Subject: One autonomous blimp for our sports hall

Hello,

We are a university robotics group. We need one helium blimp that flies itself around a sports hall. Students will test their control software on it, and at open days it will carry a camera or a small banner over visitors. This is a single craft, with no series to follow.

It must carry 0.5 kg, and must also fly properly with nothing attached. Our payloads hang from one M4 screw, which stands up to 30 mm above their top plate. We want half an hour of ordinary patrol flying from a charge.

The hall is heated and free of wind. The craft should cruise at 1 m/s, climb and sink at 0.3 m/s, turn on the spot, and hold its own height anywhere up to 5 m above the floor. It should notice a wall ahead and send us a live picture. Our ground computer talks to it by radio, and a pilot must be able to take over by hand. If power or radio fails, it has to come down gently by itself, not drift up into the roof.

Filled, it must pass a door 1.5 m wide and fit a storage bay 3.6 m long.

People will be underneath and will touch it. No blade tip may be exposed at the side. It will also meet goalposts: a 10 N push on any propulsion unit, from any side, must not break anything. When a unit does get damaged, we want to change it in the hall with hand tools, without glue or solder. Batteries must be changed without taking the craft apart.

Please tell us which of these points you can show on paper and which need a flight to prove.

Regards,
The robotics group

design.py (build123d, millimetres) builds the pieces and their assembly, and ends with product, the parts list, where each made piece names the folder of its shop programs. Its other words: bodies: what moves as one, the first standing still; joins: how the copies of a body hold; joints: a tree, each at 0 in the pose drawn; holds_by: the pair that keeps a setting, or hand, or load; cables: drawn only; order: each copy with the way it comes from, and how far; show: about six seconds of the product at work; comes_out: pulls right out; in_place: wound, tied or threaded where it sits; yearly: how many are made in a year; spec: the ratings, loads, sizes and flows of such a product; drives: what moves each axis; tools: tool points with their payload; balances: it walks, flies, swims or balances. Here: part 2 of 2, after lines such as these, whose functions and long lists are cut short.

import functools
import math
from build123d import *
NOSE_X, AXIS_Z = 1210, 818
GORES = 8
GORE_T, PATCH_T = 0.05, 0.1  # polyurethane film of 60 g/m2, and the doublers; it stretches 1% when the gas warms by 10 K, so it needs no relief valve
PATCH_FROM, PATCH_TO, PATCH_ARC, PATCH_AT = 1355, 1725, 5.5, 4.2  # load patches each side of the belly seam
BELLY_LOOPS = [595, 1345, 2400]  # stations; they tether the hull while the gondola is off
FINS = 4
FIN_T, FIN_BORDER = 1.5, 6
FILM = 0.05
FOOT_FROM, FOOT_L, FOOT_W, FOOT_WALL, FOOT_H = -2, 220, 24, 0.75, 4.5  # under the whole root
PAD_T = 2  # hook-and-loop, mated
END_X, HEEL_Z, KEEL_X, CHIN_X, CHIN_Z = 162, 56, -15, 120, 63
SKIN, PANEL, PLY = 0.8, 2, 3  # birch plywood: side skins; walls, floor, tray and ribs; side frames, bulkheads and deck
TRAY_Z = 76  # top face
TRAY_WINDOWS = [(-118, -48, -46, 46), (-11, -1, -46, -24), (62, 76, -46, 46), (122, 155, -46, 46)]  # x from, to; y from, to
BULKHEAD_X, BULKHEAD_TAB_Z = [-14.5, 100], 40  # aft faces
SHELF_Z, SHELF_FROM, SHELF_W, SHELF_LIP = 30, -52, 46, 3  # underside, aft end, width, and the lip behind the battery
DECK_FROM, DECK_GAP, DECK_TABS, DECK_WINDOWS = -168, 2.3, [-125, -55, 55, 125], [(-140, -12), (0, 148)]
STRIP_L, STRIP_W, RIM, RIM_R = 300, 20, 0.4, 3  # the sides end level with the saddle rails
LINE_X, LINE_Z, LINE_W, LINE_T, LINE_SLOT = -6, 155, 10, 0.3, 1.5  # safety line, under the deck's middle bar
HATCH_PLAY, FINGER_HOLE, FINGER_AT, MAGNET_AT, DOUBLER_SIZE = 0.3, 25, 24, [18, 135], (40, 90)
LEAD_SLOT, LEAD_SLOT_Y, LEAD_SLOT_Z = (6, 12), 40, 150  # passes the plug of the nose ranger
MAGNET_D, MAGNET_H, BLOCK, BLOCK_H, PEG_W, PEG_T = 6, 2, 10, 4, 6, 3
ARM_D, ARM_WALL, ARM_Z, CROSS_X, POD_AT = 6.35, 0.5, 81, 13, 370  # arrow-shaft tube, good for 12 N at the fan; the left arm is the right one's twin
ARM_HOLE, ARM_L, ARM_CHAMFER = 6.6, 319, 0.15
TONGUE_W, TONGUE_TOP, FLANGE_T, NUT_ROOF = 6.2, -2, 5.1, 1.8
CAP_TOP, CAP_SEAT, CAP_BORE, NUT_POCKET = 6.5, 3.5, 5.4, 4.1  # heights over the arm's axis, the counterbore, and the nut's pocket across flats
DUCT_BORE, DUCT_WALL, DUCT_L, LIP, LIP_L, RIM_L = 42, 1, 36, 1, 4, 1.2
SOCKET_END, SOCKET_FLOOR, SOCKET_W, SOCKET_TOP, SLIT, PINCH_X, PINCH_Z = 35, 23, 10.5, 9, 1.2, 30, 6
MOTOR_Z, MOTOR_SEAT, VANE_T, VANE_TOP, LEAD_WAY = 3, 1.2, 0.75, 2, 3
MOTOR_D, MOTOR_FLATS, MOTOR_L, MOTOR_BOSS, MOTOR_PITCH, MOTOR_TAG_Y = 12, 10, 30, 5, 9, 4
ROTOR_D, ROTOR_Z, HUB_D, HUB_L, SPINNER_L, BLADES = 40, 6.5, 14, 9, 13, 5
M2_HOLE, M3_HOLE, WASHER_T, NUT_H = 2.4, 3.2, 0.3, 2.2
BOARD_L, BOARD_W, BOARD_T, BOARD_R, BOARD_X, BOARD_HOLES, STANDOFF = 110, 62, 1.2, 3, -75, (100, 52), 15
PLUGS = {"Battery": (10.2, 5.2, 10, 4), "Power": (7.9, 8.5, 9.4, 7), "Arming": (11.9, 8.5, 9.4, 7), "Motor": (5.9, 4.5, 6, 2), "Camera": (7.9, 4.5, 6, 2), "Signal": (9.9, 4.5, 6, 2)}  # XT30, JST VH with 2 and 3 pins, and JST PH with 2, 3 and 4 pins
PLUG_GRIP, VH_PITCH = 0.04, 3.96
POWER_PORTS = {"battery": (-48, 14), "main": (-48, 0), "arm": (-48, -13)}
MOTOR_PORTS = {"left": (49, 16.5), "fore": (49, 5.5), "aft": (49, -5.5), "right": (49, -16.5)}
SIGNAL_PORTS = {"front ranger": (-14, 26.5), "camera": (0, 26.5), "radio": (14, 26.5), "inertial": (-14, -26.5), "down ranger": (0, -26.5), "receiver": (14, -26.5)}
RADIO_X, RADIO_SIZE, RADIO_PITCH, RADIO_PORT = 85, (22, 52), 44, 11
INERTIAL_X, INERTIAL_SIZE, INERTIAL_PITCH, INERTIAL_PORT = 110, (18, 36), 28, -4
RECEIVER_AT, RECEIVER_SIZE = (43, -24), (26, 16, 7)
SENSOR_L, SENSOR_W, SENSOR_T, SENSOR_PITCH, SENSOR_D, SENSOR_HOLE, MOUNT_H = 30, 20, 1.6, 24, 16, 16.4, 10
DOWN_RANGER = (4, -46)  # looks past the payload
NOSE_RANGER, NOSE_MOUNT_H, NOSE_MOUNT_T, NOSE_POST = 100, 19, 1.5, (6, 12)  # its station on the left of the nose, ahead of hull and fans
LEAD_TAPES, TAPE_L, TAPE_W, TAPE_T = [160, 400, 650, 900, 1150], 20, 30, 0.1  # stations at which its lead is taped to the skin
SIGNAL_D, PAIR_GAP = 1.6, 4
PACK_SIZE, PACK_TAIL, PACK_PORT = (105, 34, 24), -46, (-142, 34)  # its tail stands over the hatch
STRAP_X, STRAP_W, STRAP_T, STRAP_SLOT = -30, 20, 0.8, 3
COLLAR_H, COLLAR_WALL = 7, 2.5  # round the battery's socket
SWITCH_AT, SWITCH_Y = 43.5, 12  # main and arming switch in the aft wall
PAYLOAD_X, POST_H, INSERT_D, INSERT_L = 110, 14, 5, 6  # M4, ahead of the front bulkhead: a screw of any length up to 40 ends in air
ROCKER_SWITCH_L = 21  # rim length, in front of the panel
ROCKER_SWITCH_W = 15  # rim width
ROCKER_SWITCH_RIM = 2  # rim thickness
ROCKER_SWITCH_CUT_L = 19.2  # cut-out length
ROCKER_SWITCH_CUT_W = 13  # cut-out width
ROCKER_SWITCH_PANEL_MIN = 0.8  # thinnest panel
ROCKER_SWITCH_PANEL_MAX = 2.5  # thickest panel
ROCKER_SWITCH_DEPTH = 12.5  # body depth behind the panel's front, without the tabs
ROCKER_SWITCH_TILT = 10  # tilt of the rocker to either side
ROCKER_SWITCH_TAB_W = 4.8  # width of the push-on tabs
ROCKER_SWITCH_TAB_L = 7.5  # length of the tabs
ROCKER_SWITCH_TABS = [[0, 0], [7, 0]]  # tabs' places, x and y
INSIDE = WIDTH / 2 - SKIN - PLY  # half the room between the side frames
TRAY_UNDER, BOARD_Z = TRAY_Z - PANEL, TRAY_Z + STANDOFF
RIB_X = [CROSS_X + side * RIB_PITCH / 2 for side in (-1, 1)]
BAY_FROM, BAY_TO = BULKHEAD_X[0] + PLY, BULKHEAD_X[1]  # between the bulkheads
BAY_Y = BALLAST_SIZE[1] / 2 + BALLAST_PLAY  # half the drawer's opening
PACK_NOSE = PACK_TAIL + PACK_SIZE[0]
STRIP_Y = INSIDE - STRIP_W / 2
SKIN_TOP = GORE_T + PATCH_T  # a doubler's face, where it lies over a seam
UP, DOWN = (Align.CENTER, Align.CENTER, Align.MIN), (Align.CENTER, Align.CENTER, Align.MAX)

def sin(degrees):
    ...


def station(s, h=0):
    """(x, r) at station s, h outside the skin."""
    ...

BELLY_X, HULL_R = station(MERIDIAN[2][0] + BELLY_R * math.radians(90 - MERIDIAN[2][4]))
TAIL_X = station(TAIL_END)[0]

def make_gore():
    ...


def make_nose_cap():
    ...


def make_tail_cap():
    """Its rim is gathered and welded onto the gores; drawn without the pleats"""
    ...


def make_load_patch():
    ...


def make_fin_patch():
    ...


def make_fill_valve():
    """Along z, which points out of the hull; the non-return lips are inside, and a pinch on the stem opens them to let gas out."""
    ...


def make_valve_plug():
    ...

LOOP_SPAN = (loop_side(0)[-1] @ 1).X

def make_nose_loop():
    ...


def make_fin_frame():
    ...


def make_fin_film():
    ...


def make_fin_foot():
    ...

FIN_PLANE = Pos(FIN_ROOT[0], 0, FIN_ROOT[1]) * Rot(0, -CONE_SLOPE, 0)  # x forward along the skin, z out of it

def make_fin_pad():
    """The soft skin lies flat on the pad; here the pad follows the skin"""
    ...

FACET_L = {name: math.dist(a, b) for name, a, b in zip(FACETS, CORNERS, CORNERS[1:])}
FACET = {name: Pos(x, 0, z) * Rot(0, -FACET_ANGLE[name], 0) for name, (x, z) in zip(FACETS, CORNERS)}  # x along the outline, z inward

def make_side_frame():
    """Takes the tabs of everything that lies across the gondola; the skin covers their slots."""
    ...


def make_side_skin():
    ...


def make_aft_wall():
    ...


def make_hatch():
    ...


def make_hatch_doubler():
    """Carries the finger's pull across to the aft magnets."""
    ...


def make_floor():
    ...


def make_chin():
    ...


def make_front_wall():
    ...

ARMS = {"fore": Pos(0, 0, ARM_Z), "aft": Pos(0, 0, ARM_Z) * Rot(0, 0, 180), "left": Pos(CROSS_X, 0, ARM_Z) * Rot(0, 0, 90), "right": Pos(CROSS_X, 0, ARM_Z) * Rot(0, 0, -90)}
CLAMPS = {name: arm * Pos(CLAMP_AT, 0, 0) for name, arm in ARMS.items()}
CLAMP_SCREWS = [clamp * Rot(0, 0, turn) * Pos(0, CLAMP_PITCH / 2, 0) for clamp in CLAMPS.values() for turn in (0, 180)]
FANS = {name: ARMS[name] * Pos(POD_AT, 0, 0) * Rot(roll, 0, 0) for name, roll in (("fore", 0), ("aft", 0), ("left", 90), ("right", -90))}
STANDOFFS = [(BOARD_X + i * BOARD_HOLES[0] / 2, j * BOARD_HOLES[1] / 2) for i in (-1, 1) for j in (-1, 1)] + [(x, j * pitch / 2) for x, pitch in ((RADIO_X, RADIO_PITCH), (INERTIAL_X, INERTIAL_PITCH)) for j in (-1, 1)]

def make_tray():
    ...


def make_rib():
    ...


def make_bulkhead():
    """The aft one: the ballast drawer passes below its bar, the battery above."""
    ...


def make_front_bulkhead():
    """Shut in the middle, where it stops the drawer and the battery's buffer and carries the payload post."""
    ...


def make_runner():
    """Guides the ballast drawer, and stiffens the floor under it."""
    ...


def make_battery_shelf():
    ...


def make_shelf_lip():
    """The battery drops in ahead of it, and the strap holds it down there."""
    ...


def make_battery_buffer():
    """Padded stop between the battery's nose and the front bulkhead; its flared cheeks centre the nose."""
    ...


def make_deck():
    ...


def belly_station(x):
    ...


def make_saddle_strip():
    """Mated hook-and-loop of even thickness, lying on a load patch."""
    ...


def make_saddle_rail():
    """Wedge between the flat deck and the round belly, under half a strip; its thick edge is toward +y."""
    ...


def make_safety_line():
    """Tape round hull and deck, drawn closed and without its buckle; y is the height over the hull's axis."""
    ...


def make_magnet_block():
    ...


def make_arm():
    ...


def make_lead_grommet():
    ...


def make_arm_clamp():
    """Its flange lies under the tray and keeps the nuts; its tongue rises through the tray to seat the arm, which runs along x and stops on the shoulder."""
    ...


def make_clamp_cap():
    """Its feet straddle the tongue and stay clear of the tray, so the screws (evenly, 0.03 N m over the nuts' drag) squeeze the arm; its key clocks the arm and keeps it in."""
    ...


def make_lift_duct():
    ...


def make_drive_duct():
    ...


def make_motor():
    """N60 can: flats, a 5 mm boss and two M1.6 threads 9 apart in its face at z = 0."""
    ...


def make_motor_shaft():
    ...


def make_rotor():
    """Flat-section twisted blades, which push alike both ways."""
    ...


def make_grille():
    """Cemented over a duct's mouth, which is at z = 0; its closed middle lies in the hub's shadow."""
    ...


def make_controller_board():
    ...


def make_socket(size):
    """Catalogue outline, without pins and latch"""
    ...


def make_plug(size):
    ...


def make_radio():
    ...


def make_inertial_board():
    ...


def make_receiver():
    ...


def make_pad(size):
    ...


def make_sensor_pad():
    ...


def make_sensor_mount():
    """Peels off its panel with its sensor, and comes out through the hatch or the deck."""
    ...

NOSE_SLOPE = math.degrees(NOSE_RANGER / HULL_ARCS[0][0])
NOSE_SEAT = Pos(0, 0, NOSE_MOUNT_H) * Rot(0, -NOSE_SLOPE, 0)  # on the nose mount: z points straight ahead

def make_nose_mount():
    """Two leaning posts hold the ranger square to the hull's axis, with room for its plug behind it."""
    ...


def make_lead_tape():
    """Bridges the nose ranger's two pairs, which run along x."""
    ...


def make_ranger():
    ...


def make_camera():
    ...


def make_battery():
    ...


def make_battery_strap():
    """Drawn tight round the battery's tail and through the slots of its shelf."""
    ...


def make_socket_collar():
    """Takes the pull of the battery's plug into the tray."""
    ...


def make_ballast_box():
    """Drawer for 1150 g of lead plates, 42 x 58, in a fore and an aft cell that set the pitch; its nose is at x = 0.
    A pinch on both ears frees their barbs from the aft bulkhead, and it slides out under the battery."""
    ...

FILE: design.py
def make_payload_post():
    """Stands on the floor, pegged into the front bulkhead."""
    half = PAYLOAD_X - BAY_TO - PLY
    with BuildPart() as post:
        with BuildSketch() as plan:
            Rectangle(2 * half, 2 * half)
            fillet(plan.vertices().group_by(Axis.X)[-1], half - 1)
        extrude(amount=POST_H)
        with Locations((-half - PLY / 2, 0, POST_H)):
            Box(PLY, PEG_W, PEG_T, align=DOWN)
        Cylinder(INSERT_D / 2, POST_H, align=UP, mode=Mode.SUBTRACT)
        chamfer(post.edges().group_by(Axis.Z)[0].filter_by(GeomType.CIRCLE).sort_by(SortBy.RADIUS)[0], 0.3)
    return post.part


def make_rocker_switch_housing():
    with BuildPart() as housing:
        with Locations((0, 0, ROCKER_SWITCH_RIM / 2)):
            Box(ROCKER_SWITCH_L, ROCKER_SWITCH_W, ROCKER_SWITCH_RIM)
        fillet(housing.edges().filter_by(Axis.Z), 1)
        chamfer(housing.faces().sort_by(Axis.Z)[-1].edges(), 0.5)
        with Locations((0, 0, -ROCKER_SWITCH_DEPTH / 2)):
            Box(ROCKER_SWITCH_CUT_L - 0.3, ROCKER_SWITCH_CUT_W - 0.3, ROCKER_SWITCH_DEPTH)
        with BuildSketch(Plane.XZ):  # snap wedges at both ends; their slopes take every panel thickness
            end = ROCKER_SWITCH_CUT_L / 2 - 0.2
            Polygon((end, -ROCKER_SWITCH_PANEL_MIN), (end + 0.75, -ROCKER_SWITCH_PANEL_MAX - 0.4), (end, -ROCKER_SWITCH_DEPTH * 0.65), align=None)
            mirror(about=Plane.YZ)
        extrude(amount=ROCKER_SWITCH_CUT_W * 0.22, both=True)
        with Locations((0, 0, -2.5 - ROCKER_SWITCH_L / 10)):  # well for the rocker
            Box(ROCKER_SWITCH_CUT_L - 2.3, ROCKER_SWITCH_CUT_W - 1.7, ROCKER_SWITCH_L, align=(Align.CENTER, Align.CENTER, Align.MIN), mode=Mode.SUBTRACT)
        with Locations(Location((0, 0, ROCKER_SWITCH_RIM / 2), (90, 0, 0))):
            Cylinder(0.65, ROCKER_SWITCH_CUT_W - 0.8, mode=Mode.SUBTRACT)  # the rocker's pivots snap in here
        with Locations(*[(x, y, -ROCKER_SWITCH_DEPTH - ROCKER_SWITCH_TAB_L / 2) for x, y in ROCKER_SWITCH_TABS]):
            Box(0.8, ROCKER_SWITCH_TAB_W, ROCKER_SWITCH_TAB_L)
        with Locations(*[Location((x, y, -ROCKER_SWITCH_DEPTH - ROCKER_SWITCH_TAB_L * 0.6), (0, 90, 0)) for x, y in ROCKER_SWITCH_TABS]):
            Cylinder(ROCKER_SWITCH_TAB_W / 7, 2, mode=Mode.SUBTRACT)
    return housing.part


def make_rocker_switch_rocker():
    r, slope = ROCKER_SWITCH_CUT_L / 2 - 1.3, math.tan(math.radians(ROCKER_SWITCH_TILT))
    top = ROCKER_SWITCH_RIM / 2 + 0.3  # height of the V's bottom above the pivot
    with BuildPart() as level:
        with BuildSketch(Plane.XZ):
            Circle(r)
            Polygon((0, top), (r, top + r * slope), (r, -2), (-r, -2), (-r, top + r * slope), align=None, mode=Mode.INTERSECT)
        extrude(amount=ROCKER_SWITCH_CUT_W / 2 - 1, both=True)
        with Locations(Location((0, 0, 0), (90, 0, 0))):
            Cylinder(0.6, ROCKER_SWITCH_CUT_W - 0.9)
        with BuildSketch(Plane(Location((0.55 * r, 0, top + 0.55 * r * slope), (0, -ROCKER_SWITCH_TILT, 0)))):
            Rectangle(r * 0.4, 0.6)  # I: on
        extrude(amount=-0.2, mode=Mode.SUBTRACT)
        with BuildSketch(Plane(Location((-0.55 * r, 0, top + 0.55 * r * slope), (0, ROCKER_SWITCH_TILT, 0)))):
            Circle(r * 0.2)  # O: off
            Circle(r * 0.2 - 0.5, mode=Mode.SUBTRACT)
        extrude(amount=-0.2, mode=Mode.SUBTRACT)
    with BuildPart() as rocker:  # drawn off, its O end pressed
        with Locations(Location((0, 0, ROCKER_SWITCH_RIM / 2), (0, -ROCKER_SWITCH_TILT, 0))):
            add(level.part)
    return rocker.part


def make_screw(d, length, head_d, head_h):
    """Pan head with a cross recess."""
    with BuildPart() as screw:
        Cylinder(head_d / 2, head_h, align=UP)
        fillet(screw.edges().group_by(Axis.Z)[-1], head_h / 2)
        with Locations((0, 0, head_h)), PolarLocations(0, 2, angular_range=180):
            Box(head_d / 2, d / 5, head_h / 2, align=DOWN, mode=Mode.SUBTRACT)
        Cylinder(d / 2, length, align=DOWN)
    return screw.part


def make_hexagon(d, flats, height):
    """A nut or a standoff."""
    with BuildPart() as nut:
        with BuildSketch():
            RegularPolygon(flats / 2, 6, major_radius=False)
            Circle(d / 2, mode=Mode.SUBTRACT)
        extrude(amount=height)
    return nut.part


def make_washer():
    with BuildPart() as washer:
        Cylinder(5 / 2, WASHER_T, align=UP)
        Cylinder(2.2 / 2, WASHER_T, align=UP, mode=Mode.SUBTRACT)
    return washer.part


def make_magnet():
    with BuildPart() as magnet:
        Cylinder(MAGNET_D / 2, MAGNET_H, align=UP)
        chamfer(magnet.edges().filter_by(GeomType.CIRCLE), 0.15)
    return magnet.part


def make_insert():
    with BuildPart() as insert:
        Cylinder(INSERT_D / 2, INSERT_L, align=DOWN)
        Cylinder(4 / 2, INSERT_L, align=DOWN, mode=Mode.SUBTRACT)
    return insert.part


def on_skin(s, h):
    """A place on the belly seam: x toward the tail, z out of the hull."""
    point, aft, out = [Vector(x, 0, AXIS_Z - r) for x, r in (station(s, h), station(s + 0.01, h), station(s, h + 1))]
    return Plane(point, aft - point, out - point).location


def on_lead(s, h, aside=0):
    """A place on the way of the nose ranger's lead, which keeps its distance from the centre plane: x toward the tail, z out of the hull."""
    y = station(NOSE_RANGER)[1]
    point, aft = [Vector(x, y, AXIS_Z - math.sqrt(r * r - y * y)) for x, r in (station(s), station(s + 0.01))]
    (x, r), (out_x, out_r) = station(s), station(s, 1)
    out = Vector(out_x - x, y * (out_r - r) / r, (point.Z - AXIS_Z) * (out_r - r) / r)
    return Plane(point, aft - point, out).location * Pos(0, aside, h)


# Places
HULL = Pos(0, 0, AXIS_Z)
FLIP = Rot(180, 0, 0)
SEAMS = [HULL * Rot(k * 360 / GORES, 0, 0) for k in range(GORES)]
FIN_SEAMS = SEAMS[::GORES // FINS]
FIN_FACES = [seam * FIN_PLANE * Pos(0, 0, PAD_T + FOOT_WALL) * Rot(90, 0, 0) for seam in FIN_SEAMS]
VALVE = HULL * Pos(TAIL_X, 0, 0) * Rot(0, -90, 0)
SIDES = [Pos(0, side * (INSIDE + PLY / 2), 0) * Rot(90, 0, 0) for side in (1, -1)]
MAGNETS = [FACET["hatch"] * Pos(along, side * (INSIDE - BLOCK / 2), PANEL + MAGNET_H) * Rot(0, 0, 90 - side * 90) for along in MAGNET_AT for side in (1, -1)]
RAILS = [Pos(0, side * STRIP_Y, 0) * on_skin(belly_station(0) + end * STRIP_L / 4, DECK_GAP) * FLIP * Rot(0, 0, 90 + side * 90) for side in (1, -1) for end in (-1, 1)]
STRIPS = [HULL * Rot(180 + side * math.degrees(STRIP_Y / HULL_R), 0, 0) for side in (1, -1)]
NOSE_PAD = HULL * Rot(90, 0, 0) * Pos(0, 0, -AXIS_Z) * on_skin(NOSE_RANGER, SKIN_TOP)
NOSE_MOUNT = NOSE_PAD * Pos(-NOSE_MOUNT_H * sin(NOSE_SLOPE), 0, PAD_T)
# Each sensor's frame: z from its face toward its plug.
SENSORS = {"down ranger": Pos(*DOWN_RANGER, PANEL),
           "front ranger": NOSE_MOUNT * NOSE_SEAT * FLIP * Pos(0, 0, -MOUNT_H - SENSOR_T),
           "camera": FACET["chin"] * Pos(FACET_L["chin"] / 2, 0, PANEL) * Rot(0, 0, 90)}
PANEL_SENSORS = [SENSORS["down ranger"], SENSORS["camera"]]
SENSOR_SCREWS = [place * Pos(side * SENSOR_PITCH / 2, 0, MOUNT_H) * (FLIP if name == "front ranger" else Pos(0, 0, SENSOR_T)) for name, place in SENSORS.items() for side in (1, -1)]
SWITCHES = {name: FACET["aft"] * Pos(SWITCH_AT, side * SWITCH_Y, 0) * FLIP for name, side in (("main", 1), ("arm", -1))}
SWITCHED_ON = Pos(0, 0, ROCKER_SWITCH_RIM / 2) * Rot(0, 2 * ROCKER_SWITCH_TILT, 0) * Pos(0, 0, -ROCKER_SWITCH_RIM / 2)
PORTS = {name: Pos(BOARD_X + x, y, BOARD_Z + BOARD_T) * Rot(0, 0, 0 if name in SIGNAL_PORTS else 90) for name, (x, y) in (POWER_PORTS | MOTOR_PORTS | SIGNAL_PORTS).items()}
UNIT_PORTS = {name: place * Pos(0, 0, MOUNT_H + SENSOR_T) for name, place in SENSORS.items()} | {
    "radio": Pos(RADIO_X, RADIO_PORT, BOARD_Z + BOARD_T),
    "inertial": Pos(INERTIAL_X, INERTIAL_PORT, BOARD_Z + BOARD_T),
    "receiver": Pos(*RECEIVER_AT, TRAY_Z + PAD_T + RECEIVER_SIZE[2])}
PACK_SOCKET = Pos(*PACK_PORT, TRAY_Z + COLLAR_H) * Rot(0, 0, 90) * FLIP
KINDS = {name: "Motor" for name in MOTOR_PORTS} | {name: "Signal" for name in SIGNAL_PORTS} | {"battery": "Battery", "main": "Power", "arm": "Arming", "camera": "Camera"}
BOARD_PORTS, LEAD_PORTS = [{kind: [place for name, place in ports.items() if KINDS[name] == kind] for kind in PLUGS} for ports in (PORTS, UNIT_PORTS)]
IN_CAP, IN_FLANGE = Pos(0, 0, CAP_SEAT), Pos(0, 0, TRAY_UNDER - NUT_ROOF - ARM_Z) * FLIP * Rot(0, 0, 90)
PINCHES = [[fan * Pos(-PINCH_X, side * SOCKET_W / 2, PINCH_Z) * Rot(-side * 90, 0, 0) for side in (-1, 1)] for fan in FANS.values()]  # the faces under screw and nut
MOUTHS = [place * Pos(POD_AT - SOCKET_FLOOR - ARM_L, 0, 0) for place in ARMS.values()]
LIFT, DRIVE = ("fore", "aft"), ("left", "right")

if __name__ == "__main__":
    fin_pad, fin_foot, fin_frame, fin_film = make_fin_pad(), make_fin_foot(), make_fin_frame(), make_fin_film()
    patch, skin, block, magnet = make_load_patch(), make_side_skin(), make_magnet_block(), make_magnet()
    fin_patch, loop, strip, rail, runner, tape = make_fin_patch(), make_nose_loop(), make_saddle_strip(), make_saddle_rail(), make_runner(), make_lead_tape()
    arm, clamp, motor, shaft, mount, ranger = make_arm(), make_arm_clamp(), make_motor(), make_motor_shaft(), make_sensor_mount(), make_ranger()
    switch, rocker, nut, standoff = make_rocker_switch_housing(), make_rocker_switch_rocker(), make_hexagon(2, 4, NUT_H), make_hexagon(3, 5.5, STANDOFF)
    rib, cap, grommet, washer, sensor_pad = make_rib(), make_clamp_cap(), make_lead_grommet(), make_washer(), make_sensor_pad()
    clamp_screw, pinch_screw, motor_screw = make_screw(2, 16, 4, 1.6), make_screw(2, 14, 4, 1.6), make_screw(1.6, 3, 3.2, 1.3)
    board_screw, sensor_screw = make_screw(3, 8, 5.6, 2.4), make_screw(2.2, 6.5, 4.2, 1.8)
    grille = make_grille()
    sockets, plugs = [{kind: make(size) for kind, size in PLUGS.items()} for make in (make_socket, make_plug)]
    assembly = Compound(children=[
        *[seam * Rot(180 / GORES, 0, 0) * make_gore() for seam in SEAMS],  # Gore
        HULL * make_nose_cap(),  # Nose cap-1
        on_skin(0, SKIN_TOP) * Pos(-LOOP_SPAN / 2, 0, 0) * loop,  # Nose loop-1
        *[on_skin(s, GORE_T) * Pos(-LOOP_SPAN / 2, 0, 0) * loop for s in BELLY_LOOPS],  # Belly loop
        HULL * make_tail_cap(),  # Tail cap-1
        VALVE * make_fill_valve(),  # Fill valve-1
        VALVE * make_valve_plug(),  # Valve plug-1
        *[HULL * Rot(180 + side * PATCH_AT, 0, 0) * patch for side in (1, -1)],  # Load patch
        *[seam * fin_patch for seam in FIN_SEAMS],  # Fin patch
        *[seam * fin_pad for seam in FIN_SEAMS],  # Fin pad
        *[seam * FIN_PLANE * Pos(FOOT_FROM + FOOT_L / 2, 0, PAD_T) * fin_foot for seam in FIN_SEAMS],  # Fin foot
        *[face * Pos(0, 0, -FIN_T / 2) * fin_frame for face in FIN_FACES],  # Fin frame
        *[face * Pos(0, 0, z) * fin_film for face in FIN_FACES for z in (FIN_T / 2, -FIN_T / 2 - FILM)],  # Fin film
        STRIPS[0] * strip,  # Left saddle strip-1
        STRIPS[1] * strip,  # Right saddle strip-1
        *[place * rail for place in RAILS],  # Saddle rail
        Plane.YZ.offset(LINE_X - LINE_W / 2).location * Pos(0, AXIS_Z) * make_safety_line(),  # Safety line-1
        Pos(0, 0, 0) * make_deck(),  # Deck-1
        *[side * Pos(0, 0, -PLY / 2) * make_side_frame() for side in SIDES],  # Side frame
        *[side * Pos(0, 0, z) * skin for side, z in zip(SIDES, (-PLY / 2 - SKIN, PLY / 2))],  # Side skin
        Pos(0, 0, TRAY_UNDER) * make_tray(),  # Tray-1
        *[Plane.YZ.offset(x - PANEL / 2).location * Pos(0, TRAY_UNDER) * rib for x in RIB_X],  # Rib
        Plane.YZ.offset(BULKHEAD_X[0]).location * make_bulkhead(),  # Bulkhead-1
        Plane.YZ.offset(BULKHEAD_X[1]).location * make_front_bulkhead(),  # Front bulkhead-1
        *[Pos((BAY_FROM + BAY_TO) / 2, side * (BAY_Y + PLY / 2) + PLY / 2, PANEL) * Rot(90, 0, 0) * runner for side in (1, -1)],  # Runner
        Pos(0, 0, SHELF_Z) * make_battery_shelf(),  # Battery shelf-1
        Plane.YZ.offset(PACK_TAIL - PLY).location * Pos(0, SHELF_Z + PLY) * make_shelf_lip(),  # Shelf lip-1
        Pos(PACK_NOSE, 0, SHELF_Z + PLY) * make_battery_buffer(),  # Battery buffer-1
        FACET["aft"] * make_aft_wall(),  # Aft wall-1
        FACET["hatch"] * make_hatch(),  # Hatch-1
        FACET["hatch"] * Pos(FINGER_AT, 0, PANEL) * make_hatch_doubler(),  # Hatch doubler-1
        FACET["floor"] * make_floor(),  # Floor-1
        FACET["chin"] * make_chin(),  # Chin-1
        FACET["front"] * make_front_wall(),  # Front wall-1
        *[place * block for place in MAGNETS],  # Magnet block
        *[place * Pos(0, 0, z) * magnet for z in (0, -MAGNET_H) for place in MAGNETS],  # Magnet
        *[mouth * arm for mouth in MOUTHS],  # Arm
        *[mouth * Rot(0, 90, 0) * grommet for mouth in MOUTHS],  # Lead grommet
        *[place * clamp for place in CLAMPS.values()],  # Arm clamp
        *[place * cap for place in CLAMPS.values()],  # Clamp cap
        *[place * IN_CAP * Pos(0, 0, WASHER_T) * clamp_screw for place in CLAMP_SCREWS],  # Clamp screw
        *[place * IN_CAP * washer for place in CLAMP_SCREWS],  # Washer
        *[place * IN_FLANGE * nut for place in CLAMP_SCREWS],  # Nut
        *[FANS[name] * make_lift_duct() for name in LIFT],  # Lift duct
        *[FANS[name] * make_drive_duct() for name in DRIVE],  # Drive duct
        *[fan * mouth * grille for fan in FANS.values() for mouth in (Pos(0, 0, DUCT_L / 2), Pos(0, 0, -DUCT_L / 2) * FLIP)],  # Grille
        *[fan * Pos(0, 0, MOTOR_Z) * motor for fan in FANS.values()],  # Motor
        *[fan * Pos(0, 0, MOTOR_Z) * shaft for fan in FANS.values()],  # Motor shaft
        *[fan * Pos(0, side * MOTOR_PITCH / 2, MOTOR_Z + MOTOR_SEAT) * motor_screw for fan in FANS.values() for side in (1, -1)],  # Motor screw
        *[FANS[name] * Pos(0, 0, ROTOR_Z) * make_rotor() for name in LIFT],  # Lift rotor
        *[FANS[name] * Pos(0, 0, ROTOR_Z) * make_rotor() for name in DRIVE],  # Drive rotor
        *[head * Pos(0, 0, WASHER_T) * pinch_screw for head, _ in PINCHES],  # Pinch screw
        *[face * washer for faces in PINCHES for face in faces],  # Washer
        *[tail * Pos(0, 0, WASHER_T) * nut for _, tail in PINCHES],  # Nut
        *[Pos(x, y, TRAY_Z) * standoff for x, y in STANDOFFS],  # Standoff
        *[Pos(x, y, TRAY_UNDER) * FLIP * board_screw for x, y in STANDOFFS],  # Board screw
        *[Pos(x, y, BOARD_Z + BOARD_T) * board_screw for x, y in STANDOFFS],  # Board screw
        Pos(BOARD_X, 0, BOARD_Z) * make_controller_board(),  # Controller board-1
        *[place * sockets["Battery"] for place in BOARD_PORTS["Battery"] + [PACK_SOCKET]],  # Battery socket
        *[place * plugs["Battery"] for place in BOARD_PORTS["Battery"] + [PACK_SOCKET]],  # Battery plug
        *[place * sockets["Power"] for place in BOARD_PORTS["Power"]],  # Power socket
        *[place * plugs["Power"] for place in BOARD_PORTS["Power"]],  # Power plug
        *[place * sockets["Arming"] for place in BOARD_PORTS["Arming"]],  # Arming socket
        *[place * plugs["Arming"] for place in BOARD_PORTS["Arming"]],  # Arming plug
        *[place * sockets["Motor"] for place in BOARD_PORTS["Motor"]],  # Motor socket
        *[place * plugs["Motor"] for place in BOARD_PORTS["Motor"]],  # Motor plug
        *[place * sockets["Camera"] for place in BOARD_PORTS["Camera"]],  # Camera socket
        *[place * plugs["Camera"] for place in BOARD_PORTS["Camera"] + LEAD_PORTS["Camera"]],  # Camera plug
        *[place * sockets["Signal"] for place in BOARD_PORTS["Signal"]],  # Signal socket
        *[place * plugs["Signal"] for place in BOARD_PORTS["Signal"] + LEAD_PORTS["Signal"]],  # Signal plug
        Pos(RADIO_X, 0, BOARD_Z) * make_radio(),  # Radio-1
        Pos(INERTIAL_X, 0, BOARD_Z) * make_inertial_board(),  # Inertial board-1
        Pos(*RECEIVER_AT, TRAY_Z) * make_pad(RECEIVER_SIZE),  # Receiver pad-1
        Pos(*RECEIVER_AT, TRAY_Z + PAD_T) * make_receiver(),  # Receiver-1
        *[place * sensor_pad for place in PANEL_SENSORS + [NOSE_PAD]],  # Sensor pad
        *[place * Pos(0, 0, PAD_T) * mount for place in PANEL_SENSORS],  # Sensor mount
        NOSE_MOUNT * make_nose_mount(),  # Nose mount-1
        *[on_lead(s, 0) * tape for s in LEAD_TAPES],  # Lead tape
        *[SENSORS[name] * ranger for name in ("down ranger", "front ranger")],  # Ranger
        SENSORS["camera"] * make_camera(),  # Camera-1
        *[place * sensor_screw for place in SENSOR_SCREWS],  # Sensor screw
        *[place * switch for place in SWITCHES.values()],  # Switch housing
        *[place * SWITCHED_ON * rocker for place in SWITCHES.values()],  # Switch rocker
        Pos((PACK_TAIL + PACK_NOSE) / 2, 0, SHELF_Z + PLY) * make_battery(),  # Battery-1
        Pos(STRAP_X, 0, SHELF_Z) * make_battery_strap(),  # Battery strap-1
        Pos(*PACK_PORT, TRAY_Z) * make_socket_collar(),  # Socket collar-1
        Pos(BAY_TO, 0, PANEL) * make_ballast_box(),  # Ballast box-1
        Pos(PAYLOAD_X, 0, PANEL) * make_payload_post(),  # Payload post-1
        Pos(PAYLOAD_X, 0, PANEL) * FLIP * make_insert(),  # Payload insert-1
    ])


def at(place, *point):
    return [round(v, 3) for v in (place * Pos(*point)).position]


def way(place, *direction):
    return [round(v, 5) for v in (place * Pos(*direction)).position - place.position]


def copies(piece, *numbers):
    return [f"{piece}-{n}" for n in numbers]


def put(names, direction=None, travel=30):
    step = {"put": [names] if isinstance(names, str) else names}
    return step | {"from": direction, "travel": travel} if direction else step


def lead(d, finish, *corners):
    """A cable along straight runs, with bends of a little over three diameters' radius."""
    corners = [Vector(corner) for corner in corners]
    runs = [(b - a).normalized() for a, b in zip(corners, corners[1:])]
    points = [(corners[0], runs[0])]
    for corner, before, after in zip(corners[1:], runs, runs[1:]):
        back = 3.2 * d * math.tan(math.radians(before.get_angle(after)) / 2)
        points += [(corner - before * back, before), (corner + after * back, after)]
    points.append((corners[-1], runs[-1]))
    return {"d": d, "finish": finish, "through": [["hull", [round(v, 2) for v in point], [round(v, 4) for v in run]] for point, run in points]}


POLES = {1: "red rubber", -1: "black rubber"}


def motor_lead(name, pole):
    """From the plug over the board's edge, down into the arm, along it, down the hollow strut to the motor's tag, where it is soldered and sleeved.
    Red is on way 1 of every plug; the aft fan's black lead crosses over its red one."""
    fan, pair, tag = FANS[name], pole * 0.65, MOTOR_Z - MOTOR_L - 2.5
    x, y, z = at(PORTS[name], pole, 0, sum(PLUGS["Motor"][2:]))
    mouth = Vector(at(fan, 11 - POD_AT, pair, 0)) + Vector(0, pair * (name in DRIVE), 0)
    high = z + (13 if name == "fore" else 10 if name == "aft" and pole < 0 else 8)
    return lead(1.2, POLES[pole], (x, y, z), (x, y, high), (mouth.X, mouth.Y, high), mouth, at(fan, -12, pair, 0), at(fan, -12, pair, tag), at(fan, -5, pole * MOTOR_TAG_Y, tag), at(fan, -0.75, pole * MOTOR_TAG_Y, tag))


def power_leads(pole):
    """Battery to its plug; that plug's socket to the board; each switch to the board. The ends on tabs are soldered and sleeved."""
    top, pin, high = sum(PLUGS["Battery"][2:]), pole * 2.5, SHELF_Z + 18
    plug, socket = at(PACK_SOCKET, pin, 0, top), at(PACK_SOCKET, pin, 0, 0)
    x, y, z = at(PORTS["battery"], pin, 0, top)
    leads = [lead(2, POLES[pole], (PACK_TAIL, pin, high), (PACK_TAIL - 30, pin, high), (plug[0] + 30, plug[1], plug[2] - 10), (*plug[:2], plug[2] - 10), plug),
             lead(2, POLES[pole], socket, (*socket[:2], z + 9), (x, y, z + 9), (x, y, z))]
    for name, place in SWITCHES.items():
        pin = pole * (VH_PITCH if name == "arm" else VH_PITCH / 2)
        tab, (x, y, z) = at(place, *ROCKER_SWITCH_TABS[pole > 0], -ROCKER_SWITCH_DEPTH - ROCKER_SWITCH_TAB_L), at(PORTS[name], pin, 0, sum(PLUGS[KINDS[name]][2:]))
        leads.append(lead(2, POLES[1], tab, (tab[0] + 6, *tab[1:]), (x, y, tab[2]), (x, y, z)))
    return leads


def signal_lead(name, height, pole):
    """The supply pair or the signal pair, from a socket on the board to a sensor or radio, at its own height over the tray."""
    top, pin, height = sum(PLUGS["Signal"][2:]), -pole * PAIR_GAP / 2, height + pole
    start, end = at(PORTS[name], pin, 0, top), at(UNIT_PORTS[name], pin, 0, top)
    if name == "front ranger":
        return nose_lead(start, height, pin)
    x, y = sum(TRAY_WINDOWS[1][:2]) / 2 + pin, TRAY_WINDOWS[1][2] + 6
    run = {"down ranger": [(x, y, height), (x, y, 55), (*end[:2], 35)],
           "camera": [(TRAY_WINDOWS[3][0] + 5, 24 + pin, height), (TRAY_WINDOWS[3][0] + 5, 24 + pin, 68), (BAY_TO + 9, pin + 12, 58), at(UNIT_PORTS[name], pin, 0, top + 12)]}.get(name, [(*end[:2], height)])
    return lead(SIGNAL_D, "red rubber" if pole > 0 else "grey rubber", start, (*start[:2], height), *run, end)


def nose_lead(start, height, pin):
    """Through the front wall, then taped along the left of the belly up to the nose; the bight over the tray lets the gondola come down a hand's width."""
    h, y, port, top = SIGNAL_D / 2 + TAPE_T, LEAD_SLOT_Y + pin, UNIT_PORTS["front ranger"], sum(PLUGS["Signal"][2:])
    places = [on_lead(s, h, -pin) for s in range(LEAD_TAPES[-1] + 50, LEAD_TAPES[0] - 20, -50)]
    inside = lead(SIGNAL_D, "white rubber", start, (*start[:2], height), (start[0] + 30, y, height), (60, y + 8, height), (60, y + 8, 110), (100, y + 8, 110), (100, y, LEAD_SLOT_Z),
                  (END_X + 30, y, LEAD_SLOT_Z), at(places[0], 60, 0, 3), at(places[0], 20, 0, 0), at(places[0], 0, 0, 0))
    end = lead(SIGNAL_D, "white rubber", at(places[-1], -15, 0, 0), at(places[-1], -45, 0, 0), at(port, pin, 30, top + 6), at(port, pin, 0, top + 6), at(port, pin, 0, top))
    return inside | {"through": inside["through"] + [["hull", at(place, 0, 0, 0), way(place, -1, 0, 0)] for place in places[1:]] + end["through"]}


def made(folder, material, finish, **more):
    return {"folder": folder, "material": material, "finish": finish, **more}


def bought(name, material, finish, grams, **more):
    return {"bought": name, "material": material, "finish": finish, "grams": grams, **more}


def thread(male, d, pitch, start, end):
    return {"male": male, "d": d, "pitch": pitch, "from": start, "to": end}


WHITE, RED = "#f0f0f4 plastic", "#b4141e paint"
MOTOR, ROTOR = "brushed DC motor N60, 12 x 30, knurled shaft 1.5, 12 V 11 W, 32000 rpm", "ducted-fan rotor 40 mm, 5 blades, with spinner"
SWITCH, FILL = "rectangular rocker switch 21 x 15, cut-out 19.2 x 13, 1-pole, 10 A", "non-return inflation valve, bore 11, with plug"
ENVELOPE = "blimp envelope 3.2 x 1.3 m, 2.5 m3, white polyurethane film 0.05, 8 lap-welded gores, with caps and doublers"
DUCTS = dict(zip(FANS, copies("Lift duct", 1, 2) + copies("Drive duct", 1, 2)))
ROTORS = dict(zip(FANS, copies("Lift rotor", 1, 2) + copies("Drive rotor", 1, 2)))
FRAMES = copies("Side frame", 1, 2)
BULKHEADS = ["Bulkhead-1", "Front bulkhead-1"]
BOARD_PLUGS = [(f"{kind} socket-{n}", f"{kind} plug-{n}") for kind, ports in BOARD_PORTS.items() for n in range(1, len(ports) + 1)]
UNIT_PLUGS = dict(zip(["Ranger-1", "Ranger-2", "Radio-1", "Inertial board-1", "Receiver-1"], copies("Signal plug", *range(6, 11)))) | {"Camera-1": "Camera plug-2"}
ABOVE, BELOW, AHEAD, ASTERN, LEFT, RIGHT = [0, 0, 1], [0, 0, -1], [1, 0, 0], [-1, 0, 0], [0, 1, 0], [0, -1, 0]


def sensor_steps(n, unit, screws, *path):
    """A sensor goes into the closed shell, and out of it, along this path."""
    inward = way(PANEL_SENSORS[n - 1], 0, 0, 1)
    return [{"group": f"sensor {n}", "steps": [
        put(f"Sensor pad-{n}"), put(f"Sensor mount-{n}", inward), put(unit, inward), put(copies("Sensor screw", *screws), inward), put(UNIT_PLUGS[unit], inward)]},
        {"put": [f"@sensor {n}"], "path": list(path)}]


def fin_steps(n):
    face = FIN_FACES[n - 1]
    return [{"group": f"fin {n}", "steps": [
        put(f"Fin frame-{n}"), put(f"Fin film-{2 * n - 1}", way(face, 0, 0, 1)), put(f"Fin film-{2 * n}", way(face, 0, 0, -1)),
        put(f"Fin foot-{n}", way(face, 0, -1, 0)), put(f"Fin pad-{n}", way(face, 0, -1, 0))]},
        put(f"@fin {n}", way(face, 0, 1, 0), 600)]


def fan_steps(n, name):
    """Fan, arm and lead are finished on the bench and are one spare part: it goes in through the wall, plug first, and comes out once its cap is off."""
    fan = FANS[name]
    return [{"group": f"{name} fan", "steps": [
        put(DUCTS[name]), put([f"Motor-{n}", f"Motor shaft-{n}"], way(fan, 0, 0, -1), 45),
        put(copies("Motor screw", 2 * n - 1, 2 * n), way(fan, 0, 0, 1)), put(ROTORS[name], way(fan, 0, 0, 1)),
        put(f"Arm-{n}", way(fan, -1, 0, 0)), put(f"Lead grommet-{n}", way(fan, -1, 0, 0)),
        put(f"Washer-{7 + 2 * n}", way(fan, 0, -1, 0)), put(f"Pinch screw-{n}", way(fan, 0, -1, 0)), put(f"Washer-{8 + 2 * n}", way(fan, 0, 1, 0)), put(f"Nut-{8 + n}", way(fan, 0, 1, 0)),
        put(f"Grille-{2 * n - 1}", way(fan, 0, 0, 1)), put(f"Grille-{2 * n}", way(fan, 0, 0, -1))]},
        put(f"@{name} fan", way(fan, 1, 0, 0), 160)]


def clamp_steps(n):
    return [{"group": f"clamp {n}", "steps": [put(f"Arm clamp-{n}"), *[put(f"Nut-{k}", way(CLAMP_SCREWS[k - 1], 0, 1, 0)) for k in (2 * n - 1, 2 * n)]]},
            put(f"@clamp {n}", BELOW, 80)]


product = {
    "name": "Indoor autonomous blimp",
    "yearly": 1,
    "pieces": {
        "Gore": bought(ENVELOPE, "TPU", WHITE, 78, flexible=True),
        "Nose cap": bought(ENVELOPE, "TPU", WHITE, 5.9, flexible=True),
        "Tail cap": bought(ENVELOPE, "TPU", WHITE, 7.5, flexible=True),
        "Load patch": bought(ENVELOPE, "TPU", WHITE, 2.7, flexible=True),
        "Fin patch": bought(ENVELOPE, "TPU", WHITE, 1.4, flexible=True),
        "Nose loop": made("nose_loop", "fabric", WHITE, flexible=True),
        "Belly loop": made("nose_loop", "fabric", WHITE, flexible=True),
        "Fin frame": made("fin_frame", "plywood", "maple"),
        "Fin film": made("fin_film", "PET", "#c8141e plastic", flexible=True),
        "Fin foot": made("fin_foot", "ABS", WHITE),
        "Deck": made("deck", "plywood", "plywood"),
        "Saddle rail": made("saddle_rail", "ABS", WHITE),
        "Side frame": made("side_frame", "plywood", RED),
        "Tray": made("tray", "plywood", "plywood"),
        "Rib": made("rib", "plywood", "plywood"),
        "Bulkhead": made("bulkhead", "plywood", "plywood"),
        "Front bulkhead": made("front_bulkhead", "plywood", "plywood"),
        "Runner": made("runner", "plywood", "plywood"),
        "Battery shelf": made("battery_shelf", "plywood", "plywood"),
        "Shelf lip": made("shelf_lip", "plywood", "plywood"),
        "Battery buffer": made("battery_buffer", "foam", "black rubber"),
        "Side skin": made("side_skin", "plywood", RED),
        "Aft wall": made("aft_wall", "plywood", RED),
        "Hatch": made("hatch", "plywood", RED),
        "Hatch doubler": made("hatch_doubler", "plywood", "plywood"),
        "Floor": made("floor", "plywood", RED),
        "Chin": made("chin", "plywood", RED),
        "Front wall": made("front_wall", "plywood", RED),
        "Magnet block": made("magnet_block", "ABS", "black plastic"),
        "Arm": made("arm", "aluminium 7075-T6", "aluminium"),
        "Arm clamp": made("arm_clamp", "ABS", "black plastic"),
        "Clamp cap": made("clamp_cap", "ABS", "black plastic"),
        "Socket collar": made("socket_collar", "ABS", "black plastic"),
        "Lift duct": made("lift_duct", "ABS", "#9aa0a6 plastic"),
        "Drive duct": made("drive_duct", "ABS", "black plastic"),
        "Grille": made("grille", "ABS", "black plastic"),
        "Sensor mount": made("sensor_mount", "ABS", "black plastic"),
        "Nose mount": made("nose_mount", "ABS", WHITE),
        "Ballast box": made("ballast_box", "ABS", WHITE),
        "Payload post": made("payload_post", "ABS", "black plastic"),
        "Controller board": made("controller_board", "FR4", "green plastic"),
        "Lead tape": bought("self-adhesive film tape 20 x 34", "PET", WHITE, 0.1, flexible=True),

        "Fill valve": bought(FILL, "TPU", WHITE, 3),
        "Valve plug": bought(FILL, "TPU", WHITE, 1),
        # Each hook-and-loop pad or strip is a hook half and a loop half, drawn mated as one piece
        "Sensor pad": bought("self-adhesive hook-and-loop pad 20 x 30, punched", "fabric", "black plastic", 0.2),
        "Fin pad": bought("self-adhesive hook-and-loop pad 22 x 208", "fabric", WHITE, 2.1),
        "Left saddle strip": bought("self-adhesive hook-and-loop strip 20 x 300", "fabric", WHITE, 3.2),
        "Right saddle strip": bought("self-adhesive hook-and-loop strip 20 x 300", "fabric", WHITE, 3.2),
        "Receiver pad": bought("double-sided foam tape 12 x 22", "foam", "black rubber", 0.1),
        "Lead grommet": bought("silicone sleeve 5.4 x 2.5, bore 3.2", "silicone", "black rubber", 0.1),
        "Battery strap": bought("hook-and-loop strap 20 x 200", "fabric", "black plastic", 2, flexible=True),
        "Safety line": bought("polyester tape 10 x 0.3, 4.3 m, with ladder-lock buckle", "fabric", WHITE, 12, flexible=True),
        "Motor": bought(MOTOR, "steel", "zinc steel", 14.5, threads=[thread(False, 1.6, 0.35, [0, y, 0], [0, y, -2.5]) for y in (MOTOR_PITCH / 2, -MOTOR_PITCH / 2)]),
        "Motor shaft": bought(MOTOR, "steel", "steel", 0.6),
        "Lift rotor": bought(ROTOR, "PA6", "#9aa0a6 plastic", 2),
        "Drive rotor": bought(ROTOR, "PA6", "#f03c32 plastic", 2),
        "Battery": bought("lithium polymer battery pack 3S 11.1 V 2200 mAh, with protection board and thermistor", "lithium polymer", "blue plastic", 170),
        "Battery socket": bought("XT30 socket, 15 A", "PA6", "yellow plastic", 0.9),
        "Battery plug": bought("XT30 plug, 15 A", "PA6", "yellow plastic", 0.9),
        "Power socket": bought("JST VH header, 2 pins, 10 A", "PA6", "white plastic", 0.6),
        "Power plug": bought("JST VH plug, 2 pins, 10 A", "PA6", "white plastic", 0.7),
        "Arming socket": bought("JST VH header, 3 pins, 10 A", "PA6", "white plastic", 0.9),
        "Arming plug": bought("JST VH plug, 3 pins, 10 A", "PA6", "white plastic", 0.9),  # its middle way is empty
        "Motor socket": bought("JST PH header, 2 pins, 2 A", "PA6", "white plastic", 0.1),
        "Motor plug": bought("JST PH plug, 2 pins, 2 A", "PA6", "white plastic", 0.1),
        "Camera socket": bought("JST PH header, 3 pins", "PA6", "white plastic", 0.15),
        "Camera plug": bought("JST PH plug, 3 pins", "PA6", "white plastic", 0.15),
        "Signal socket": bought("JST PH header, 4 pins", "PA6", "white plastic", 0.2),
        "Signal plug": bought("JST PH plug, 4 pins", "PA6", "white plastic", 0.2),
        "Switch housing": bought(SWITCH, "pa66", "black plastic", 2.8),
        "Switch rocker": bought(SWITCH, "pa66", "black plastic", 0.9),
        "Radio": bought("serial radio module 2.4 GHz, 5 V 50 mA", "FR4", "blue plastic", 6),
        "Inertial board": bought("inertial sensor module with compass, I2C, 5 V 10 mA", "FR4", "blue plastic", 2.5),
        "Receiver": bought("radio-control receiver, 6 channels, 5 V 20 mA", "ABS", "black plastic", 4),
        "Ranger": bought("ultrasonic range sensor 42 kHz, 6.4 m, 5 V 3 mA", "FR4", "black plastic", 4.3),
        "Camera": bought("board camera with lens and video sender, 8 V 120 mA", "FR4", "black plastic", 10),
        "Standoff": bought("nylon hexagon standoff M3 x 15, female-female", "PA6", "white plastic", 0.35, threads=[thread(False, 3, 0.5, [0, 0, z], [0, 0, STANDOFF / 2]) for z in (0, STANDOFF)]),
        "Board screw": bought("nylon pan head screw M3 x 8", "PA6", "white plastic", 0.1, threads=[thread(True, 3, 0.5, [0, 0, 0], [0, 0, -8])]),
        "Clamp screw": {"bought": "ISO7045 M2x16"},
        "Pinch screw": {"bought": "ISO7045 M2x14"},
        "Motor screw": {"bought": "ISO7045 M1.6x3"},  # locked with varnish
        "Sensor screw": {"bought": "TAPPING 2.2x6.5"},
        "Nut": {"bought": "ISO10511 M2"},
        "Washer": {"bought": "ISO7089 M2"},
        "Magnet": {"bought": "MAGNET 6x2"},
        "Payload insert": {"bought": "INSERT M4x6"},
    },
    "bodies": {
        "hull": [],
        **{f"{name} rotor": [ROTORS[name], f"Motor shaft-{n}"] for n, name in enumerate(FANS, 1)},
        **{f"{name} rocker": [f"Switch rocker-{n}"] for n, name in enumerate(SWITCHES, 1)},
        "valve plug": ["Valve plug-1"],
    },
    # A hook-and-loop pad is stuck on at both faces but parts in its middle: hull, gondola, fins and sensors peel apart there
    "joins": [
        ["Nose loop-1", "Nose cap-1", "glue"], ["Fill valve-1", "Tail cap-1", "glue"],
        *[[f"Belly loop-{n}", "Gore-5", "glue"] for n in range(1, len(BELLY_LOOPS) + 1)],
        *[[f"Lead tape-{n}", "Gore-6" if n == 1 else "Gore-5", "glue"] for n in range(1, len(LEAD_TAPES) + 1)],
        ["Left saddle strip-1", "Load patch-1", "glue"], ["Right saddle strip-1", "Load patch-2", "glue"],
        *[[f"Saddle rail-{n}", piece, "glue"] for n in range(1, 5) for piece in ("Deck-1", FRAMES[n > 2], "Right saddle strip-1" if n > 2 else "Left saddle strip-1")],
        *[[a, b, "glue"] for n in range(1, FINS + 1) for a, b in (
            (f"Fin pad-{n}", f"Fin patch-{n}"), (f"Fin foot-{n}", f"Fin pad-{n}"), (f"Fin frame-{n}", f"Fin foot-{n}"),
            (f"Fin film-{2 * n - 1}", f"Fin frame-{n}"), (f"Fin film-{2 * n}", f"Fin frame-{n}"))],
        *[[piece, frame, "glue"] for frame in FRAMES for piece in ("Deck-1", "Tray-1", "Rib-1", "Rib-2", *BULKHEADS, "Aft wall-1", "Floor-1", "Chin-1", "Front wall-1")],  # tabs and fingers
        *[[piece, bulkhead, "glue"] for bulkhead in BULKHEADS for piece in ("Battery shelf-1", "Tray-1", "Floor-1", "Runner-1", "Runner-2")],
        ["Runner-1", "Floor-1", "glue"], ["Runner-2", "Floor-1", "glue"], ["Hatch doubler-1", "Hatch-1", "glue"],
        ["Shelf lip-1", "Battery shelf-1", "glue"], ["Battery buffer-1", "Battery shelf-1", "glue"], ["Battery buffer-1", "Front bulkhead-1", "glue"],
        *[[piece, "Tray-1", "glue"] for piece in ("Rib-1", "Rib-2", "Aft wall-1", "Front wall-1", "Socket collar-1")],
        *[[f"Side skin-{n}", f"Side frame-{n}", "glue"] for n in (1, 2)],
        *[join for n in range(1, 5) for join in (
            [f"Magnet block-{n}", FRAMES[1 - n % 2], "glue"], [f"Magnet-{n}", f"Magnet block-{n}", "glue"],
            [f"Magnet-{n + 4}", "Hatch-1", "glue"], [f"Magnet-{n + 4}", f"Magnet-{n}", "magnet"])],
        *[join for n, name in enumerate(FANS, 1) for join in (
            [f"Arm clamp-{n}", "Tray-1", "glue"], [f"Arm-{n}", f"Arm clamp-{n}", "clamp"], [f"Arm-{n}", f"Clamp cap-{n}", "clamp"], [f"Lead grommet-{n}", f"Arm-{n}", "press"],
            [f"Arm-{n}", DUCTS[name], "clamp"], [ROTORS[name], f"Motor shaft-{n}", "press"],
            [f"Grille-{2 * n - 1}", DUCTS[name], "glue"], [f"Grille-{2 * n}", DUCTS[name], "glue"])],
        *[[f"Sensor pad-{n}", piece, "glue"] for n, pieces in enumerate((("Floor-1", "Sensor mount-1"), ("Chin-1", "Sensor mount-2"), ("Nose cap-1", "Nose mount-1")), 1) for piece in pieces],
        *[[socket, "Controller board-1", "solder"] for socket, _ in BOARD_PLUGS],
        *[[plug, socket, "press"] for socket, plug in [*BOARD_PLUGS, *UNIT_PLUGS.items(), ("Battery socket-2", "Battery plug-2")]],  # plugged in, and held by contacts and latch
        *[[f"Switch housing-{n}", "Aft wall-1", "snap"] for n in (1, 2)],
        ["Battery socket-2", "Socket collar-1", "glue"], ["Battery socket-2", "Tray-1", "glue"], ["Receiver pad-1", "Tray-1", "glue"], ["Receiver-1", "Receiver pad-1", "glue"],
        ["Battery strap-1", "Battery-1", "tie"], ["Battery strap-1", "Battery shelf-1", "tie"],  # it closes on its own hooks
        *[["Safety line-1", frame, "glue"] for frame in FRAMES],  # in the slots, whose upper edges take its pull
        ["Ballast box-1", "Bulkhead-1", "snap"],
        ["Payload post-1", "Floor-1", "glue"], ["Payload post-1", "Front bulkhead-1", "glue"], ["Payload insert-1", "Payload post-1", "press"],  # the knurled insert is melted in
    ],
    "joints": [
        *[{"name": f"{name} fan", "type": "hinge", "on": "hull", "moves": f"{name} rotor", "at": at(fan, 0, 0, ROTOR_Z), "axis": way(fan, 0, 0, 1)} for name, fan in FANS.items()],
        *[{"name": f"{name} switch", "type": "hinge", "on": "hull", "moves": f"{name} rocker", "at": at(place, 0, 0, ROCKER_SWITCH_RIM / 2), "axis": way(place, 0, 1, 0), "range": [-2 * ROCKER_SWITCH_TILT, 0],
           "holds_by": [f"Switch rocker-{n}", f"Switch housing-{n}"]} for n, (name, place) in enumerate(SWITCHES.items(), 1)],
        {"name": "fill", "type": "slide", "on": "hull", "moves": "valve plug", "at": at(VALVE, 0, 0, 0), "axis": ASTERN, "range": [0, 15], "comes_out": True, "holds_by": ["Valve plug-1", "Fill valve-1"]},
    ],
    # Direct drive: 0.9 A gives 2.5 mN m at 26000 rpm, and 0.35 N a fan. The bridges' limit of 1 A gives the peak, and keeps a jammed motor to 1.5 W, under 80 C.
    "drives": [{"joint": f"{name} fan", "by": [f"Motor-{n}", f"Motor shaft-{n}"], "rated": 0.0025, "peak": 0.0028, "speed": 26000 * 6, "brake": False} for n, name in enumerate(FANS, 1)],
    "tools": [{"on": "Payload post-1", "at": [PAYLOAD_X, 0, 0], "payload_kg": 0.5}],
    # Trim: the gas lifts 2480 g at 1.0 kg/m3 (2350 g in a warm hall with stale gas, 2570 g when pure), and the craft weighs 1750 g with its wiring.
    #   Lead makes it 25 g heavy: 255 g in the aft cell with the payload (125 to 345), 755 g without (625 to 845), the fore cell filled first.
    #   The weight then acts 550 mm under the gas's centre and within 4 mm of its plumb line: level within 0.5 degrees at rest, and full thrust lifts the nose by 2.2.
    #   The lift fans only blow down, since the belly would stop a jet blown up: they hover on 0.25 of their 0.7 N, and it sinks at 0.5 m/s when they stop.
    "balances": True,
    # Rails: battery 11.1 V, 3.9 A at full thrust and 4.3 A with all four bridges at their limit, through the XT30 plug, a 6.3 A fuse and the main switch.
    #   Motor rail 11.1 V, 3.6 A: through the arming switch, which cuts all drives and has a 3-pin plug of its own, then a 2 A fuse, a 47 uF capacitor and a DRV8871 bridge for each fan; two 1.2 mm wires inside each arm.
    #   5 V, 0.1 A, from an L7805: ATmega328P, radio (serial), receiver (pulse input), inertial board (I2C), both rangers (trigger and analogue input); a supply pair and a signal pair each.
    #   8 V, 0.12 A, from an L7808: camera and video sender; the same lead on 3-pin plugs, its signal pair spare.
    "cables": [
        *[motor_lead(name, pole) for name in FANS for pole in POLES],
        *[cable for pole in POLES for cable in power_leads(pole)],
        *[signal_lead(name, 133 - 6 * (k % 3), pole) for k, name in enumerate(SIGNAL_PORTS) for pole in POLES],
    ],
    "order": [
        {"group": "envelope", "steps": [  # as its maker welds it
            put("Gore-1"), *[put(f"Gore-{k + 1}", way(SEAMS[k] * Rot(180 / GORES, 0, 0), 0, 0, 1), 700) for k in range(1, GORES)],
            put("Nose cap-1", AHEAD),
            {"group": "tail", "steps": [put("Tail cap-1"), put(["Fill valve-1", "Valve plug-1"], AHEAD, 110)]},
            put("@tail", ASTERN, 120),
            put(copies("Load patch", 1, 2), BELOW, 40), *[put(f"Fin patch-{n}", way(seam, 0, 0, 1), 600) for n, seam in enumerate(FIN_SEAMS, 1)]]},
        put("@envelope"),
        put("Nose loop-1", AHEAD), put(copies("Belly loop", *range(1, len(BELLY_LOOPS) + 1)), BELOW, 400),
        {"group": "nose ranger", "steps": [
            put("Ranger-2"), put(UNIT_PLUGS["Ranger-2"], ASTERN), put("Nose mount-1", ASTERN), put(copies("Sensor screw", 3, 4), AHEAD), put("Sensor pad-3", ASTERN)]},
        put("@nose ranger", AHEAD, 40),
        *[put(f"Lead tape-{n}", way(on_lead(s, 0), 0, 0, 1), 300) for n, s in enumerate(LEAD_TAPES, 1)],
        *[step for n in range(1, FINS + 1) for step in fin_steps(n)],
        {"group": "gondola", "steps": [
            put("Side frame-1"),
            {"group": "tray", "steps": [
                put("Tray-1"), *[step for n in range(1, 5) for step in clamp_steps(n)], put(copies("Rib", 1, 2), BELOW),
                put(copies("Standoff", *range(1, 9)), ABOVE), put(copies("Board screw", *range(1, 9)), BELOW)]},
            {"group": "battery bay", "steps": [
                put("Battery shelf-1"), put("Shelf lip-1", ABOVE), {"put": ["Bulkhead-1"], "path": [[0, 0, -2], [130, 0, 0]]}, put("Front bulkhead-1", AHEAD),
                put("Battery buffer-1", ABOVE, 50), put(copies("Runner", 1, 2), BELOW),
                {"group": "post", "steps": [put("Payload post-1"), put("Payload insert-1", BELOW)]},
                put("@post", AHEAD)]},
            put("@battery bay", RIGHT), put("@tray", RIGHT), put("Deck-1", RIGHT),
            put(copies("Magnet block", 1, 3), RIGHT),
            {"group": "right side", "steps": [put("Side frame-2"), put(copies("Magnet block", 2, 4), LEFT)]},
            put("@right side", RIGHT),
            put(copies("Magnet", 1, 2, 3, 4), way(FACET["hatch"], 0, 0, -1)),
            put("Receiver pad-1", ABOVE, 110), put("Receiver-1", ABOVE, 110),
            {"group": "inlet", "steps": [put("Socket collar-1"), put("Battery socket-2", ABOVE)]},
            {"put": ["@inlet"], "path": [[0, 0, 22], [40, -PACK_PORT[1], 0], [0, 0, 100]]},
            {"group": "aft wall", "steps": [put("Aft wall-1"), *[put([f"Switch housing-{n}", f"Switch rocker-{n}"], ASTERN) for n in (1, 2)]]},
            put("@aft wall", ASTERN, 40),
            put("Front wall-1", AHEAD),
            put("Side skin-1", LEFT), put("Side skin-2", RIGHT),
            *[step for n, name in enumerate(FANS, 1) for step in fan_steps(n, name)],
            *[put(copies(piece, *range(1, count + 1)), ABOVE, 110) for piece, count in (("Clamp cap", 4), ("Washer", 8), ("Clamp screw", 8))],
            {"group": "controller", "steps": [put("Controller board-1"), put([socket for socket, _ in BOARD_PLUGS], ABOVE)]},
            put("@controller", ABOVE, 100), put(["Radio-1", "Inertial board-1"], ABOVE, 100),
            put(copies("Board screw", *range(9, 17)), ABOVE, 100),
            put([plug for _, plug in BOARD_PLUGS] + [UNIT_PLUGS[unit] for unit in ("Radio-1", "Inertial board-1", "Receiver-1")], ABOVE, 110),
            put("Chin-1", way(FACET["chin"], 0, 0, -1), 40),
            put("Floor-1", BELOW, 40),
            *sensor_steps(2, "Camera-1", (5, 6), way(FACET["chin"], 0, 0, 4), [5, -22, 16], [0, 0, 80], [-20, 22, 0], [0, 0, 70]),
            *sensor_steps(1, "Ranger-1", (1, 2), [0, 0, 37], [0, 8, 0], [-110, 0, 0], [0, 0, -80]),
            {"put": ["Battery-1"], "path": [[0, 0, SHELF_LIP + 0.5], [-112, 0, 0], [0, 0, -80]]}, {"put": ["Battery strap-1"], "in_place": "wound"},
            put("Battery plug-2", BELOW, 90),
            put("Ballast box-1", ASTERN, 280),
            {"group": "hatch", "steps": [put("Hatch-1"), put(["Hatch doubler-1", *copies("Magnet", 5, 6, 7, 8)], way(FACET["hatch"], 0, 0, 1))]},
            put("@hatch", way(FACET["hatch"], 0, 0, -1)),
            put(copies("Saddle rail", 1, 3), ABOVE, 40), put(copies("Saddle rail", 2, 4), ABOVE, 40),
            put(["Left saddle strip-1", "Right saddle strip-1"], ABOVE, 40)]},
        put("@gondola", BELOW, 60),
        {"put": ["Safety line-1"], "in_place": "wound"},
    ],
    "show": [
        {"move": {"fore fan": 1800, "aft fan": 1800}, "seconds": 1.5, "steady": True},  # climb
        {"move": {"fore fan": 2880, "aft fan": 2880, "left fan": 1800, "right fan": 1800}, "seconds": 1.5, "steady": True},  # cruise, the lift fans holding the height
        {"move": {"fore fan": 3960, "aft fan": 3960, "left fan": 0, "right fan": 3600}, "seconds": 1.5, "steady": True},  # turn to the left
        {"move": {"left fan": -1080, "right fan": 2520}, "seconds": 1.5, "steady": True},  # brake; with the lift fans still, it sinks by its weight
    ],
    # The watts are those of all motors at their rating; the battery lasts 27 minutes at full thrust, and over an hour in cruise.
    "spec": {"grams": 1950, "size": [3218, 1306, 1471], "volts": 11.1, "watts": 47, "run_hours": 0.5},
}
